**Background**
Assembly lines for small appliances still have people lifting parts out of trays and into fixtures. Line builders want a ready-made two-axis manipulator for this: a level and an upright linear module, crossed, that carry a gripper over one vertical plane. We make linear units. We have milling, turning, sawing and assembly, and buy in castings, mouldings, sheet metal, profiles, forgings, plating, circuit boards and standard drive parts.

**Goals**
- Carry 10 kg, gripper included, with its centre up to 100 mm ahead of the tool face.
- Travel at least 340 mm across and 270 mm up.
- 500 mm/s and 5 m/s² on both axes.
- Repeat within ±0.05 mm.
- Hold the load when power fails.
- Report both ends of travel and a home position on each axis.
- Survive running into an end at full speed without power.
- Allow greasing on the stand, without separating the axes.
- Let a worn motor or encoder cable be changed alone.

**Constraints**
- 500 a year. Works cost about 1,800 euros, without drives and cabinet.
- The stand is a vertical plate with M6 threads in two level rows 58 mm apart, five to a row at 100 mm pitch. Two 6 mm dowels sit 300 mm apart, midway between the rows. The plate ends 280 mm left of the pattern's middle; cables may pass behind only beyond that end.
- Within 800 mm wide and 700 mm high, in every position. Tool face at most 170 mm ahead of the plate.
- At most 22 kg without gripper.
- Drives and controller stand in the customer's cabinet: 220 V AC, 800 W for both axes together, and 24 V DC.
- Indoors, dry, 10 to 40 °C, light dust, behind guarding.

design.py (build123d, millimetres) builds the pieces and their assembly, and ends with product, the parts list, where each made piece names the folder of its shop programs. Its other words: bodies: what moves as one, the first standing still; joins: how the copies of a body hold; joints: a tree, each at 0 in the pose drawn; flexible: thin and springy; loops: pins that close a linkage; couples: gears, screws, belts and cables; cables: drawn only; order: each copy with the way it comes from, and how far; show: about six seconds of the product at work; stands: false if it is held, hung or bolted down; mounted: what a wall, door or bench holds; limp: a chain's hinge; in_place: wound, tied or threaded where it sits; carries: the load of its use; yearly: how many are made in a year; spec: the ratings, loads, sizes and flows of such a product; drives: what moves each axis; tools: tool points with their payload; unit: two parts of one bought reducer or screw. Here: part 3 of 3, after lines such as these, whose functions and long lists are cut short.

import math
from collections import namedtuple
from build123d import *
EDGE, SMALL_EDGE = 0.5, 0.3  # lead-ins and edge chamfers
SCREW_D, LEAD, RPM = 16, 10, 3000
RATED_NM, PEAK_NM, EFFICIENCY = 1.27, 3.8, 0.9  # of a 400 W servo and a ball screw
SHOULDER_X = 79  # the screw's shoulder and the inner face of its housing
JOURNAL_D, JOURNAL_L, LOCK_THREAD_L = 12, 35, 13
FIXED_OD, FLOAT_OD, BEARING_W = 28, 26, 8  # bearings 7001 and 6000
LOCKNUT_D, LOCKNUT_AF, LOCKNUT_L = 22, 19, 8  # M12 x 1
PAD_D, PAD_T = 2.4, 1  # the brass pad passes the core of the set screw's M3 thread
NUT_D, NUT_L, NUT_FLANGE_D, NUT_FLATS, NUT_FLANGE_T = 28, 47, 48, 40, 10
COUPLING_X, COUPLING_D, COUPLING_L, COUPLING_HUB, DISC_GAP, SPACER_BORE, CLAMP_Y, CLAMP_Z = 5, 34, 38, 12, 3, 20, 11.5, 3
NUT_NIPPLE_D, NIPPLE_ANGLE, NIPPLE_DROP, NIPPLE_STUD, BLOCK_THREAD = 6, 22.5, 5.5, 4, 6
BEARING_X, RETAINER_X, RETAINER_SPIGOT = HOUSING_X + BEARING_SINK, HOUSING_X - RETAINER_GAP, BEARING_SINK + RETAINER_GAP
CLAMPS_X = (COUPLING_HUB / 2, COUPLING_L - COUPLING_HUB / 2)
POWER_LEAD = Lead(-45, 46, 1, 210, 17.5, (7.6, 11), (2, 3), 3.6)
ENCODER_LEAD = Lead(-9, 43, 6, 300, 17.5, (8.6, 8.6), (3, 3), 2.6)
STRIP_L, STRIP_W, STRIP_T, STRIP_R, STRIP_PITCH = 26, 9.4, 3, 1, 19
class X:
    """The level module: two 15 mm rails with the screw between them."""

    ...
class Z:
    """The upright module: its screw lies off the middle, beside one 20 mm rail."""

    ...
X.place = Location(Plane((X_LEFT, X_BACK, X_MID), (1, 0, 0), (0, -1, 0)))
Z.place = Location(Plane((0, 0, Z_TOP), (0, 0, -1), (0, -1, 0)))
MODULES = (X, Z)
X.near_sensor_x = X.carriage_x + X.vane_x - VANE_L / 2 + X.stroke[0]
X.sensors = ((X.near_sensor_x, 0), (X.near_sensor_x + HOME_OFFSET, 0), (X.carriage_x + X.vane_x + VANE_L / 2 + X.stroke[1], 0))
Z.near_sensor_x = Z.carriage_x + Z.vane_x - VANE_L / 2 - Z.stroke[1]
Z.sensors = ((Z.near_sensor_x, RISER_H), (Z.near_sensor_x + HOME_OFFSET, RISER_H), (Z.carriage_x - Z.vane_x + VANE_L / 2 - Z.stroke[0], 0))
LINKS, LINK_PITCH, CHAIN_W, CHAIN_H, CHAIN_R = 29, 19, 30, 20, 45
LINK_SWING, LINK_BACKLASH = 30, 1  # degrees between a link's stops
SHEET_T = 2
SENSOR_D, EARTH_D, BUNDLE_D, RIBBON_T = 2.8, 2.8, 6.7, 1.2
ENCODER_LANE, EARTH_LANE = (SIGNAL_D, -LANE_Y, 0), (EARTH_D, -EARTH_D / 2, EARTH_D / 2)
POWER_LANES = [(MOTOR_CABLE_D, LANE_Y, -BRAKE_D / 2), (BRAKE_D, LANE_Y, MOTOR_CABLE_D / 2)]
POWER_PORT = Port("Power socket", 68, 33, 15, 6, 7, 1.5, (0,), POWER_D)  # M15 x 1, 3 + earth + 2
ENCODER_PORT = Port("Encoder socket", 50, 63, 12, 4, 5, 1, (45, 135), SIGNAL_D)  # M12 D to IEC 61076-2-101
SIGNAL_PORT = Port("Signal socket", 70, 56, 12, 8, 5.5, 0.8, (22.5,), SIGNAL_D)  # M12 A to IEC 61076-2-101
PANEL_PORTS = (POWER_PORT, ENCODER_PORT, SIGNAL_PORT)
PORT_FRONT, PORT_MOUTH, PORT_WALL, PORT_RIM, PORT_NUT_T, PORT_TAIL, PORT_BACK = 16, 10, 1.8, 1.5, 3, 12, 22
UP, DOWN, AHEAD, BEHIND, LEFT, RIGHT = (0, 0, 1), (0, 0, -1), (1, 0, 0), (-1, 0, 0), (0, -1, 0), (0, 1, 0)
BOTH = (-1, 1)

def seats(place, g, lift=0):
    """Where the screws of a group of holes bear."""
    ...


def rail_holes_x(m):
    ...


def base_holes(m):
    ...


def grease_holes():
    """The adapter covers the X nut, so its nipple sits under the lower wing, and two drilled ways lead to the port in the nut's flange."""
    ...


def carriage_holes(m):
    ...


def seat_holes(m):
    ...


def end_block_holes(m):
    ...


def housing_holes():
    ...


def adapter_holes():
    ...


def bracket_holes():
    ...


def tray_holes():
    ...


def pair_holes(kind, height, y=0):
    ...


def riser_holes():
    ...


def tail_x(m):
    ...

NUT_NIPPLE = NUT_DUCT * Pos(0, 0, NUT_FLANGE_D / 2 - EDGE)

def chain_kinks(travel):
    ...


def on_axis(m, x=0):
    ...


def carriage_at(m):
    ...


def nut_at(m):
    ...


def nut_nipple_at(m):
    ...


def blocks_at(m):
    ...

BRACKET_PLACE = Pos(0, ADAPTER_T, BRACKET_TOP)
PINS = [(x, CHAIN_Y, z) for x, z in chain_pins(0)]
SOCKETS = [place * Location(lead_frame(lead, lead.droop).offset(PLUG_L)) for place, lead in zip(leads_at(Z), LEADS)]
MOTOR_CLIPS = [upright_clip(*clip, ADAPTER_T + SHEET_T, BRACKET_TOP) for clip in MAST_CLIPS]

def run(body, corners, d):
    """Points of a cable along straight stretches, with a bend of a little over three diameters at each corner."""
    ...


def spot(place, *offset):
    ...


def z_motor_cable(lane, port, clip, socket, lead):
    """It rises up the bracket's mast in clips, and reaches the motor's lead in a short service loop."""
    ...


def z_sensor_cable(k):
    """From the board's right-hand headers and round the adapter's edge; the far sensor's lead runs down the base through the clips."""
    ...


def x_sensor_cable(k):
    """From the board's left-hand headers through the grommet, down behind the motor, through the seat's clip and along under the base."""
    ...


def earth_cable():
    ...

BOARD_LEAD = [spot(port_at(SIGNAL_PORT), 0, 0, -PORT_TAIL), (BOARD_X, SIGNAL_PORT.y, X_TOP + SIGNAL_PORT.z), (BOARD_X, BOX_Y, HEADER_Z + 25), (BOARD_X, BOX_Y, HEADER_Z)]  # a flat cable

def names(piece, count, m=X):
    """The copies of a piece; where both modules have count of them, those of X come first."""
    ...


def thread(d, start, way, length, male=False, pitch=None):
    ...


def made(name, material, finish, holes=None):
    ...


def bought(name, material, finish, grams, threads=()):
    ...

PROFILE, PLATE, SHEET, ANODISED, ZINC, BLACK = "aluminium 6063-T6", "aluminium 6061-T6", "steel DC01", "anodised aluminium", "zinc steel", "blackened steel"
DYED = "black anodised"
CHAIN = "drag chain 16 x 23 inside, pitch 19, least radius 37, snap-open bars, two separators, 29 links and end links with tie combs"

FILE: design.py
SCREWS = {
    "X rail screw": "ISO4762 M4x16", "X block screw": "ISO4762 M4x12", "X seat screw": "ISO4762 M5x20",
    "Z rail screw": "ISO4762 M5x20", "Z block screw": "ISO4762 M5x10",
    "Set screw": "ISO4026 M3x4", "Clamp screw": "ISO4762 M4x12", "Foot screw": "ISO10642 M6x16", "Retainer screw": "ISO4762 M4x10",
    "Flange screw": "ISO4762 M5x20", "Motor screw": "ISO4762 M5x14", "Adapter screw": "ISO4762 M6x16", "Z ledge screw": "ISO10642 M5x20",
    "Z floor screw": "ISO10642 M5x16", "Sensor screw": "ISO4762 M3x8", "Slot screw": "ISO4762 M3x12", "Bracket screw": "ISO4762 M5x10",
    "End block screw": "ISO7380 M5x10",
}
PLATED = {
    "X cap screw": "ISO4762 M3x12", "Z seat screw": "ISO4762 M3x16", "Z cap screw": "ISO4762 M3x12",
    "Cover screw": "ISO10642 M4x10", "Flag screw": "ISO7380 M3x6", "Clip screw": "ISO7380 M3x6", "Tray screw": "ISO7380 M3x6",
    "Tray slot screw": "ISO7380 M3x8", "Fixed end screw": "ISO7380 M3x8", "Moving end screw": "ISO7380 M3x8", "Chain nut": "ISO4032 M3", "Hood screw": "ISO7380 M3x4",
    "Standoff": "STANDOFF M3x6", "Board screw": "ISO7380 M3x6", "Earth screw": "ISO4762 M5x10", "Earth nut": "ISO4032 M5",
}


def module_pieces(m):
    n, g, thread_l = m.name, m.guide, tail_x(m) - SHOULDER_X
    guide = f"profile rail and carriage {g.rail_w}, {'low' if m is X else 'long'}, {m.rail_l} long"
    screw = f"ball screw and nut 16 x 10, short nut, C7, thread {thread_l} long" + (", grease port in the flange's face" if m is X else "")
    motor = "AC servo motor 60 frame, 220 V 400 W 2.8 A, 1.27 N m, 3000 rpm, 17-bit encoder" + (", brake 24 V 1.3 N m" if m is Z else "")
    port = [] if m is X else [thread(NUT_NIPPLE_D, NUT_NIPPLE.position, Plane(NUT_NIPPLE).z_dir, -NIPPLE_STUD - 1)]
    block_threads = [thread(g.screw, (a * g.bx / 2, b * g.by / 2, g.h), DOWN, BLOCK_THREAD) for a in BOTH for b in BOTH]
    return {
        **made(f"{n} base", PROFILE, ANODISED, base_holes(m)), **made(f"{n} cover", PROFILE, ANODISED),
        **made(f"{n} carriage", PLATE, ANODISED, {**carriage_holes(m), **(grease_holes() if m is X else {})}), **made(f"{n} motor seat", PLATE, ANODISED, seat_holes(m)),
        **made(f"{n} end block", PLATE, DYED, end_block_holes(m)), **made(f"{n} end cap", PLATE, ANODISED), **made(f"{n} flag", SHEET, ZINC),
        f"{n} rail": bought(guide, "bearing steel", "ground steel", round(m.rail_l * (1.25 if m is X else 2.21))),
        f"{n} guide block": bought(guide, "bearing steel", "ground steel", 150 if m is X else 390,
                                   [*block_threads, thread(g.nipple, (-g.length / 2, 0, g.h - NIPPLE_DROP), AHEAD, NIPPLE_STUD + 1)]),
        f"{n} ball screw": bought(screw, "bearing steel", "bright steel", round(1.45 * thread_l + 45),
                                  [thread(SCREW_D, (SHOULDER_X, 0, 0), AHEAD, thread_l, True, LEAD), thread(JOURNAL_D, (SHOULDER_X - JOURNAL_L, 0, 0), AHEAD, LOCK_THREAD_L, True, 1)]),
        f"{n} ball nut": bought(screw, "bearing steel", "grey steel", 210, [thread(SCREW_D, (NUT_FLANGE_T, 0, 0), BEHIND, NUT_L, False, LEAD), *port]),
        f"{n} motor": bought(motor, "steel", "black paint", 780),
        f"{n} rotor": bought(motor, "steel", "bright steel", 240 if m is X else 290),
        f"{n} encoder": bought(motor, "PBT-GF30", "black paint", 90),
        f"{n} power lead": bought(motor, "PVC", "black plastic", 12),
        f"{n} encoder lead": bought(motor, "PVC", "black plastic", 12),
        **({"Z brake": bought(motor, "steel", "black paint", 420)} if m is Z else {}),
    }


def socket_pieces(port, name, grams):
    shell, insert, pins, nut = grams
    return {
        port.name: bought(name, "brass, nickel plated", "nickel", shell, [thread(port.d, (0, 0, 0), UP, PORT_FRONT, True, 1)]),
        f"{port.name} insert": bought(name, "pa66", "black plastic", insert),
        f"{port.name} pins": bought(name, "brass, gold plated", "gold", pins),
        f"{port.name} nut": bought(name, "brass, nickel plated", "nickel", nut, [thread(port.d, (0, 0, SHEET_T), UP, PORT_NUT_T, False, 1)]),
    }


def blocks(m):
    return len(m.rails_y) * len(m.blocks_x)


def own(m, **counts):
    """Copies of the pieces that only this module has."""
    return [copy for piece, count in counts.items() for copy in names(f"{m.name} {piece.replace('_', ' ')}", count)]


def shared(m, **counts):
    """This module's copies of the pieces that both have."""
    return [copy for piece, count in counts.items() for copy in names(piece.replace("_", " ").capitalize(), count, m)]


def turning(m):
    return own(m, ball_screw=1, rotor=1) + shared(m, fixed_bearing_inner_ring=2, collar=2, locknut=1, lock_pad=1, set_screw=1, far_bearing_inner_ring=1,
                                                  circlip=1, coupling=1, clamp_screw=2, key=1, screw_key=1)


def sliding(m):
    return own(m, carriage=1, flag=1, ball_nut=1, guide_block=blocks(m), block_nipple=blocks(m), block_screw=4 * blocks(m)) + shared(m, nut_nipple=1, flange_screw=4, flag_screw=2)


TIES = [[f"{cable} tie-{end}" for cable in ("Encoder", "Sensor", "Power")] for end in (1, 2)]  # at the chain's fixed and its moving end
MAST_COPIES = ["Power clip-1", *names("Encoder clip", 2)]
Z_BODY = [
    *own(Z, base=1, cover=1, motor_seat=1, end_block=1, end_cap=1, rail=1, motor=1, brake=1, encoder=1, power_lead=1, encoder_lead=1,
         rail_screw=len(rail_holes_x(Z)), seat_screw=4, seat_dowel=2, cap_screw=4, ledge_screw=3, floor_screw=3),
    *shared(Z, bearing_housing=1, bearing_retainer=1, fixed_bearing_outer_ring=2, far_bearing_outer_ring=1, buffer=2, housing_dowel=4, foot_screw=2, end_block_screw=2,
            retainer_screw=4, motor_screw=4, cover_screw=4, fork_sensor=3, sensor_screw=6, slot_nut=3, cable_clip=2, clip_screw=2, bundle_clip=1),
    *shared(X, adapter_plate=1, adapter_screw=4, wing_dowel=2, adapter_dowel=2, sensor_bracket=2, slot_screw=4, chain_bracket=1,
            moving_end_screw=4, chain_nut=4, bracket_screw=2, power_lead_socket=1, encoder_lead_socket=1),
    *MAST_COPIES, *names("Clip screw", 9)[5:], "Earth terminal-3", "Toothed washer-3", "Earth screw-3",
]


def put(copies, way, travel, place=Location()):
    return {"put": copies, "from": [round(v, 3) for v in spot(place, *way) - place.position], "travel": travel}


def module_steps(m):
    n, length = m.name, m.end - m.start

    def fit(copies, way, travel):
        return put(copies, way, travel, m.place)

    pair = [list(rings) for rings in zip(shared(m, fixed_bearing_inner_ring=2), shared(m, fixed_bearing_outer_ring=2))]
    collars, buffers, clamps = shared(m, collar=2), shared(m, buffer=2), shared(m, clamp_screw=2)
    return [
        {"put": own(m, base=1)},
        fit(shared(m, housing_dowel=4), UP, 50),
        fit(own(m, rail=len(m.rails_y)), UP, 50),
        fit(own(m, rail_screw=len(base_holes(m)["rail"].spots)), UP, 50),
        *[fit([block], AHEAD, length) for block in own(m, guide_block=blocks(m))],
        *[put([nipple], BEHIND, 10, place) for nipple, place in zip(own(m, block_nipple=blocks(m)), blocks_at(m))],
        {"group": f"{n} spindle", "steps": [
            {"put": own(m, ball_screw=1, ball_nut=1)},
            *([fit(["Grease seal-1"], BEHIND, 50)] if m is X else []),
            fit(own(m, carriage=1), BEHIND, 180),
            fit(shared(m, flange_screw=4), AHEAD, 30),
            put(shared(m, nut_nipple=1), UP, 10, nut_nipple_at(m)),
            fit(collars[:1], BEHIND, 60),
            {"group": f"{n} fixed bearing", "steps": [
                {"put": shared(m, bearing_housing=1)}, fit(pair[0], BEHIND, 30), fit(pair[1], BEHIND, 30),
                fit(shared(m, bearing_retainer=1), BEHIND, 20), fit(shared(m, retainer_screw=4), BEHIND, 20), fit(buffers[:1], AHEAD, 15)]},
            fit([f"@{n} fixed bearing"], BEHIND, 70),
            fit(collars[1:], BEHIND, 40),
            fit(shared(m, locknut=1), BEHIND, 40),
            fit(shared(m, lock_pad=1), UP, 20),
            fit(shared(m, set_screw=1), UP, 20),
            fit(shared(m, screw_key=1), LEFT, 15),
            {"group": f"{n} far housing", "steps": [{"put": own(m, end_block=1)}, fit(buffers[1:], BEHIND, 15)]},
            fit([f"@{n} far housing"], AHEAD, 35),
            fit(shared(m, far_bearing_inner_ring=1, far_bearing_outer_ring=1), AHEAD, 20),
            fit(shared(m, circlip=1), AHEAD, 15)]},
        fit([f"@{n} spindle"], UP, 70),
        fit(shared(m, foot_screw=2, end_block_screw=2), DOWN, 25),
        fit(own(m, block_screw=4 * blocks(m)), UP, 40),
        fit(names("Seat dowel" if m is X else "Z seat dowel", 2), BEHIND, 15),
        fit(own(m, motor_seat=1), BEHIND, 40),
        fit(own(m, seat_screw=4), BEHIND, 40),
        {"group": f"{n} drive", "steps": [
            {"put": own(m, motor=1, rotor=1, brake=m.index, encoder=1, power_lead=1, encoder_lead=1)},
            fit(shared(m, key=1), LEFT, 15), fit(shared(m, coupling=1), AHEAD, 30), fit(clamps[:1], UP, 30)]},
        fit([f"@{n} drive"], BEHIND, 70),
        fit(shared(m, motor_screw=4), BEHIND, 140),
        fit(clamps[1:], UP, 50),
        *[fit([strip], AHEAD, length) for strip in shared(m, slot_nut=3) + (names("Slot nut", 8)[6:] if m is X else [])],
        fit(shared(m, cable_clip=2) + (names("Sensor bracket", 2) if m is Z else []), LEFT, 20),
        fit(shared(m, clip_screw=2) + (names("Slot screw", 4) if m is Z else []), LEFT, 20),
        fit(shared(m, fork_sensor=3), LEFT, 20),
        fit(shared(m, sensor_screw=6), LEFT, 30),
        fit(own(m, flag=1), LEFT, 30),
        fit(shared(m, flag_screw=2), LEFT, 20),
        fit(own(m, end_cap=1), AHEAD, 20),
        fit(own(m, cap_screw=len(m.cap_screws)), AHEAD, 25),
    ]


def cover_steps(m):
    return [put(own(m, cover=1), UP, 40, m.place), put(shared(m, cover_screw=4), UP, 20, m.place)]


def traverse(start, end, seconds, steps=48):
    rest, moves = chain_kinks(0), []
    for step in range(1, steps + 1):
        travel = start + (end - start) * (1 - math.cos(math.pi * step / steps)) / 2
        pins = {f"chain pin {k + 1}": round(kink - rest[k], 3) for k, kink in enumerate(chain_kinks(travel))}
        moves.append({"move": {"X": round(travel, 3), **pins}, "seconds": seconds / steps, "steady": True})
    return moves


def thrust(newton_metres):
    return round(2 * math.pi * EFFICIENCY * newton_metres * 1000 / LEAD)


product = {
    "name": "XZ linear module manipulator",
    "yearly": 500,
    "pieces": {
        **module_pieces(X), **module_pieces(Z),
        **made("Bearing housing", PLATE, DYED, housing_holes()), **made("Bearing retainer", "steel C45", BLACK), **made("Collar", "steel C45", BLACK),
        **made("Adapter plate", PLATE, ANODISED, adapter_holes()), **made("Chain bracket", SHEET, ZINC, bracket_holes()), **made("Chain tray", SHEET, ZINC, tray_holes()),
        **made("Junction hood", SHEET, ZINC), **made("Slot nut", SHEET, ZINC, pair_holes("tapped", STRIP_T)), **made("Sensor bracket", PLATE, ANODISED, riser_holes()),
        **made("Connection board", "FR4", "green plastic"),
        "Fixed bearing inner ring": bought("angular contact ball bearing 7001, 12 x 28 x 8, sealed", "bearing steel", "bright steel", 7),
        "Fixed bearing outer ring": bought("angular contact ball bearing 7001, 12 x 28 x 8, sealed", "bearing steel", "bright steel", 14),
        "Far bearing inner ring": {"bought": "BEARING 6000"},
        "Far bearing outer ring": {"bought": "BEARING 6000"},
        "Locknut": bought("bearing locknut M12 x 1 with brass pad", "steel", BLACK, 15, [thread(JOURNAL_D, (0, 0, 0), AHEAD, LOCKNUT_L, False, 1),
                                                                                       thread(3, (LOCKNUT_L / 2, 0, LOCKNUT_D / 2), DOWN, (LOCKNUT_D - JOURNAL_D) / 2)]),
        "Lock pad": bought(f"brass pad {PAD_D} x {PAD_T} for a set screw", "brass", "brass", 0.04),
        "Circlip": {**bought("shaft circlip DIN 471 10 x 1, groove 9.6 x 1.1", "spring steel", BLACK, 0.43), "flexible": True},
        "Coupling": bought("clamping double disc coupling 34 x 38, bores 14 and 10, both keyed, 4 N m, 0.2 offset", "aluminium", DYED, 70,
                           [thread(4, (x, CLAMP_Y, -EDGE), DOWN, 11) for x in CLAMPS_X]),
        "Key": bought("parallel key DIN6885 A 5 x 5 x 20, steel C45", "steel C45", "bright steel", 3.7),
        "Screw key": bought("parallel key DIN6885 A 3 x 3 x 8, steel C45", "steel C45", "bright steel", 0.5),
        "Buffer": bought("polyurethane buffer ring 28 x 18 x 11, 90 Shore A", "polyurethane", "black rubber", 4.8),

        "Grease seal": {"bought": "ORING 3x1", "material": "rubber NBR"},
        "Z seat dowel": {"bought": "ISO2338 3x10"},
        **{name: bought(f"funnel grease nipple M{d}", "brass", "brass", grams, [thread(d, (0, 0, 0), DOWN, NIPPLE_STUD, True)])
           for name, d, grams in (("Nut nipple", NUT_NIPPLE_D, 1.5), ("X block nipple", X.guide.nipple, 0.7), ("Z block nipple", Z.guide.nipple, 1.5))},
        **{name: {"bought": "ISO2338 5x10"} for name in ("Seat dowel", "Housing dowel", "Wing dowel", "Adapter dowel")},
        **{name: {"bought": size, "finish": BLACK} for name, size in SCREWS.items()},
        **{name: {"bought": size, "finish": "grey steel"} for name, size in PLATED.items()},
        "Fork sensor": bought("slotted photoelectric sensor, 5 mm gap, NPN, light-on, 24 V 15 mA, with 2 m flexing lead", "PBT-GF30", "black plastic", 4),
        **{name: bought(f"nylon cable clip {size} mm, M3", "PA6", "black plastic", grams)
           for name, size, grams in (("Cable clip", 3, 0.2), ("Encoder clip", 5, 0.25), ("Power clip", 8, 0.35), ("Bundle clip", 7, 0.3))},
        "Chain link": bought(CHAIN, "PA6-GF30", "black plastic", 5.4),
        "Chain fixed end": bought(CHAIN, "PA6-GF30", "black plastic", 10),
        "Chain moving end": bought(CHAIN, "PA6-GF30", "black plastic", 10),
        **{f"{cable} tie": {**bought("cable tie 2.5 x 100, nylon, 80 N", "pa66", "black plastic", 0.2), "flexible": True} for cable in ("Encoder", "Sensor", "Power")},
        "Toothed washer": bought("toothed lock washer DIN 6797 A 5.3", "spring steel", ZINC, 0.2),
        **socket_pieces(POWER_PORT, "circular power connector M15, male, 3 + leading earth + 2, panel, rear mount, moulded on, IP67, 600 V, 16 A", (14, 4.5, 2.2, 2.6)),
        **socket_pieces(ENCODER_PORT, "circular connector M12 D, male, 4 pins, shielded, panel, rear mount, moulded on, IP67, 4 A", (11, 2.5, 0.7, 2.1)),
        **socket_pieces(SIGNAL_PORT, "circular connector M12 A, male, 8 pins, panel, rear mount, potted lead, IP67, 30 V, 2 A", (11, 2.5, 0.8, 2.1)),
        "Grommet": bought("slit rubber grommet for three 2.8 mm leads, 10 mm hole, 2 mm panel", "rubber", "black rubber", 0.7),
        "Earth terminal": bought("crimp ring terminal M5, bare, 1.5-2.5 mm2", "copper, tinned", "tin", 0.8),
        "Power lead socket": bought("keyed cable socket for a servo motor's power lead, 2 x 3 poles, leading earth, 250 V 9 A", "PA6", "black plastic", 2),
        "Encoder lead socket": bought("keyed cable socket for a servo motor's encoder lead, 3 x 3 poles, 30 V 2 A", "PA6", "black plastic", 2),
    },
    "bodies": {
        "frame": ["X base-1"],
        "X screw": turning(X),
        "X carriage": [*sliding(X), "Grease seal-1", *Z_BODY],
        "Z screw": turning(Z),
        "Z carriage": sliding(Z),
        **{f"chain link {k}": [copy] for k, copy in enumerate(names("Chain link", LINKS), 1)},
        f"chain link {LINKS + 1}": ["Chain moving end-1", *TIES[1]],
    },
    "joins": [
        *[[f"Coupling-{m.index + 1}", shaft, "clamp"] for m in MODULES for shaft in own(m, rotor=1, ball_screw=1)],
        *[[f"Circlip-{m.index + 1}", f"{m.name} ball screw-1", "clamp"] for m in MODULES],
        *[[dowel, f"{m.name} base-1", "press"] for m in MODULES for dowel in shared(m, housing_dowel=4)],
        *[[dowel, "Z base-1", "press"] for dowel in own(Z, seat_dowel=2)],
        *[[buffer, host, "glue"] for m in MODULES for buffer, host in zip(shared(m, buffer=2), shared(m, bearing_housing=1) + own(m, end_block=1))],
        *[[dowel, host, "press"] for piece, host in (("Seat dowel", "X base-1"), ("Wing dowel", "X carriage-1"), ("Adapter dowel", "Adapter plate-1")) for dowel in names(piece, 2)],
        *[[standoff, "Chain tray-1", "press"] for standoff in names("Standoff", 4)],
        *[[f"{port.name} insert-1", f"{port.name}-1", "glue"] for port in PANEL_PORTS],  # the inserts come fixed in their shells
        *[[f"{port.name} pins-1", f"{port.name} insert-1", "press"] for port in PANEL_PORTS],
        ["Power lead socket-1", "Z power lead-1", "snap"], ["Encoder lead socket-1", "Z encoder lead-1", "snap"],
        *[[tie, end, "tie"] for ties, end in zip(TIES, ("Chain fixed end-1", "Chain moving end-1")) for tie in ties],
    ],
    "joints": [
        {"name": "X", "type": "slide", "on": "frame", "moves": "X carriage", "at": nut_at(X).position, "axis": AHEAD, "range": X.stroke},
        {"name": "Z", "type": "slide", "on": "X carriage", "moves": "Z carriage", "at": nut_at(Z).position, "axis": UP, "range": Z.stroke},
        {"name": "X screw", "type": "hinge", "on": "frame", "moves": "X screw", "at": on_axis(X, BEARING_X + BEARING_W).position, "axis": AHEAD},
        {"name": "Z screw", "type": "hinge", "on": "X carriage", "moves": "Z screw", "at": on_axis(Z, BEARING_X + BEARING_W).position, "axis": UP},
        *[{"name": f"chain pin {k + 1}", "type": "hinge", "on": f"chain link {k}" if k else "frame", "moves": f"chain link {k + 1}", "at": PINS[k], "axis": LEFT,
           "range": [round(-kink - 0.05, 2), round(LINK_SWING - kink, 2)], "limp": True} for k, kink in enumerate(chain_kinks(0))],
    ],
    "loops": [{"between": [f"chain link {LINKS + 1}", "X carriage"], "at": place.position, "axis": UP} for place in seats(BRACKET_PLACE, bracket_holes()["chain"], -SHEET_T)[:2]],
    "couples": [{"follows": f"{m.name} screw", "drive": m.name, "ratio": -360 / LEAD, "between": own(m, ball_screw=1, ball_nut=1), "unit": True} for m in MODULES],
    "drives": [{"joint": m.name, "by": own(m, motor=1, rotor=1), "rated": thrust(RATED_NM), "peak": thrust(PEAK_NM), "speed": RPM * LEAD / 60, "brake": m is Z} for m in MODULES],
    "tools": [{"on": "Z carriage-1", "at": spot(carriage_at(Z), 0, 0, Z.wing_h), "payload_kg": 10}],
    "carries": [{"on": ["Z carriage-1"], "newtons": 100}],
    # Rails, all from the cabinet, whose two-channel emergency stop cuts both drives and the brake's relay:
    #   220 V three-phase from each servo drive, 2.8 A rated and 8.4 A for 3 s; 24 V 0.3 A from the brake relay;
    #   5 V 0.2 A from each drive to its encoder; 24 V 0.15 A for the sensors, fused on the connection board.
    # Each motor has a power cable and an encoder cable of its own from its own drive, which guards it against overload.
    # X motor and X encoder stand on the base: the X drive's cables plug straight onto X power lead-1 and X encoder lead-1, and are tied to the stand.
    # Z motor and Z brake: Power socket-1, a 4.8 mm shielded cable (U, V, W and earth, 0.5 mm2 in ETFE) and a 2.8 mm brake pair through the chain, Power lead socket-1.
    # Z encoder: Encoder socket-1, a 4.8 mm shielded cable of two pairs through the chain, Encoder lead socket-1.
    # Both Z harnesses come ready made, crimped and moulded, each shield on its socket's shell; either is changed alone, and no live part is bare in the box.
    # Six fork sensors: three-core 2.8 mm leads to the connection board, then eight cores to Signal socket-1, its 24 V and the controller's inputs.
    # Earth: each motor's earth core runs in its own cable to its own drive. The cabinet's 2.5 mm2 earth wire has Earth terminal-2 and its stud to itself;
    # the tray's screws run in bare threads of the X base, and a second stud takes one 1.5 mm2 wire through the chain to the adapter.
    "cables": [
        *[z_motor_cable(lane, POWER_PORT, MOTOR_CLIPS[0], SOCKETS[0], POWER_LEAD) for lane in POWER_LANES],
        z_motor_cable(ENCODER_LANE, ENCODER_PORT, MOTOR_CLIPS[1], SOCKETS[1], ENCODER_LEAD),
        *[z_sensor_cable(k) for k in range(3)],
        *[x_sensor_cable(k) for k in range(3)],
        earth_cable(),
        {"d": RIBBON_T, "finish": "grey plastic", "through": run("frame", BOARD_LEAD, RIBBON_T)},
    ],
    # Screws go in with thread locker, but for those of the earth path. The X base is bolted to its stand before the cover goes on.
    # Each carriage is pushed with its rib against the guide blocks while their screws are tightened.
    # The flange screws go in loose, and are tightened once the carriage has been run to the fixed and the far bearing
    "order": [
        *module_steps(X), *cover_steps(X),
        put(names("Wing dowel", 2), LEFT, 15), put(["Adapter plate-1"], LEFT, 40), put(names("Adapter screw", 4), LEFT, 30), put(names("Adapter dowel", 2), LEFT, 15),
        {"group": "Z module", "steps": module_steps(Z)},
        put(["@Z module"], LEFT, 100), put(own(Z, ledge_screw=3, floor_screw=3), LEFT, 80), *cover_steps(Z),
        {"group": "tray", "steps": [
            {"put": ["Chain tray-1"]}, put(names("Standoff", 4), DOWN, 15), put(["Grommet-1"], BEHIND, 15),
            put(["Earth screw-1"], BEHIND, 20), put(["Earth terminal-1"], AHEAD, 20), put(["Toothed washer-1"], AHEAD, 20), put(["Earth nut-1"], AHEAD, 20),
            put(["Earth screw-2"], AHEAD, 20), put(["Earth terminal-2"], BEHIND, 20), put(["Toothed washer-2"], BEHIND, 20), put(["Earth nut-2"], BEHIND, 20)]},
        put(["@tray"], UP, 40), put(shared(X, tray_screw=2, tray_slot_screw=2), UP, 20), put(["Connection board-1"], UP, 10), put(names("Board screw", 4), UP, 20),
        put(["Bundle clip-1"], DOWN, 20), put(["Clip screw-5"], DOWN, 20),
        put(["Chain bracket-1", "Earth terminal-3"], RIGHT, 30), put(["Toothed washer-3"], RIGHT, 20), put([*names("Bracket screw", 2), "Earth screw-3"], RIGHT, 20),
        put(["Chain fixed end-1"], UP, 30), put(names("Fixed end screw", 2), UP, 30),
        put(["Chain moving end-1"], DOWN, 30), put(names("Moving end screw", 4), DOWN, 25), put(names("Chain nut", 4), UP, 20),
        *[{"put": [link], "in_place": "opened"} for link in names("Chain link", LINKS)],  # the chain comes in one length and snaps onto its end links
        *[put([f"{port.name}{part}-1" for part in ("", " insert", " pins")], AHEAD, 30) for port in PANEL_PORTS],
        put([f"{port.name} nut-1" for port in PANEL_PORTS], BEHIND, 20),
        *[{"put": [tie], "in_place": "tied"} for ties in TIES for tie in ties],
        put(["Bundle clip-2", *MAST_COPIES], RIGHT, 15), put(names("Clip screw", 9)[5:], RIGHT, 15),
        *[put([copy], UP, 20, place) for copy, place in zip(("Power lead socket-1", "Encoder lead socket-1"), SOCKETS)],
        put(["Junction hood-1"], UP, 85), put(names("Hood screw", 2), LEFT, 15), put(names("Hood screw", 4)[2:], BEHIND, 15),
    ],
    "show": [
        {"move": {"Z": -230}, "seconds": 0.8}, {"move": {"Z": 30}, "seconds": 0.9}, *traverse(0, 320, 1.4),
        {"move": {"Z": -230}, "seconds": 0.9}, {"move": {"Z": 0}, "seconds": 0.8}, *traverse(320, 0, 1.4),
    ],
    "stands": False,
    # The stand's face may be of any height, but ends at the X motor's flange: only that motor's leads and the sensor leads beside them pass behind it.
    "mounted": ["X base-1"],  # on the user's stand, behind guarding: the slots beside the covers are open
    "spec": {
        "grams": 17000,
        "volts": 220, "watts": 800,
        "loads": [{"on": "Z carriage-1", "newtons": 150, "way": DOWN, "at": spot(carriage_at(Z), 0, 0, Z.wing_h + 100)},  # the payload, 100 out, lifted at 5 m/s2
                  {"on": "Z carriage-1", "newtons": 50, "way": AHEAD, "at": spot(carriage_at(Z), 0, 0, Z.wing_h + 100)}],
    },
}
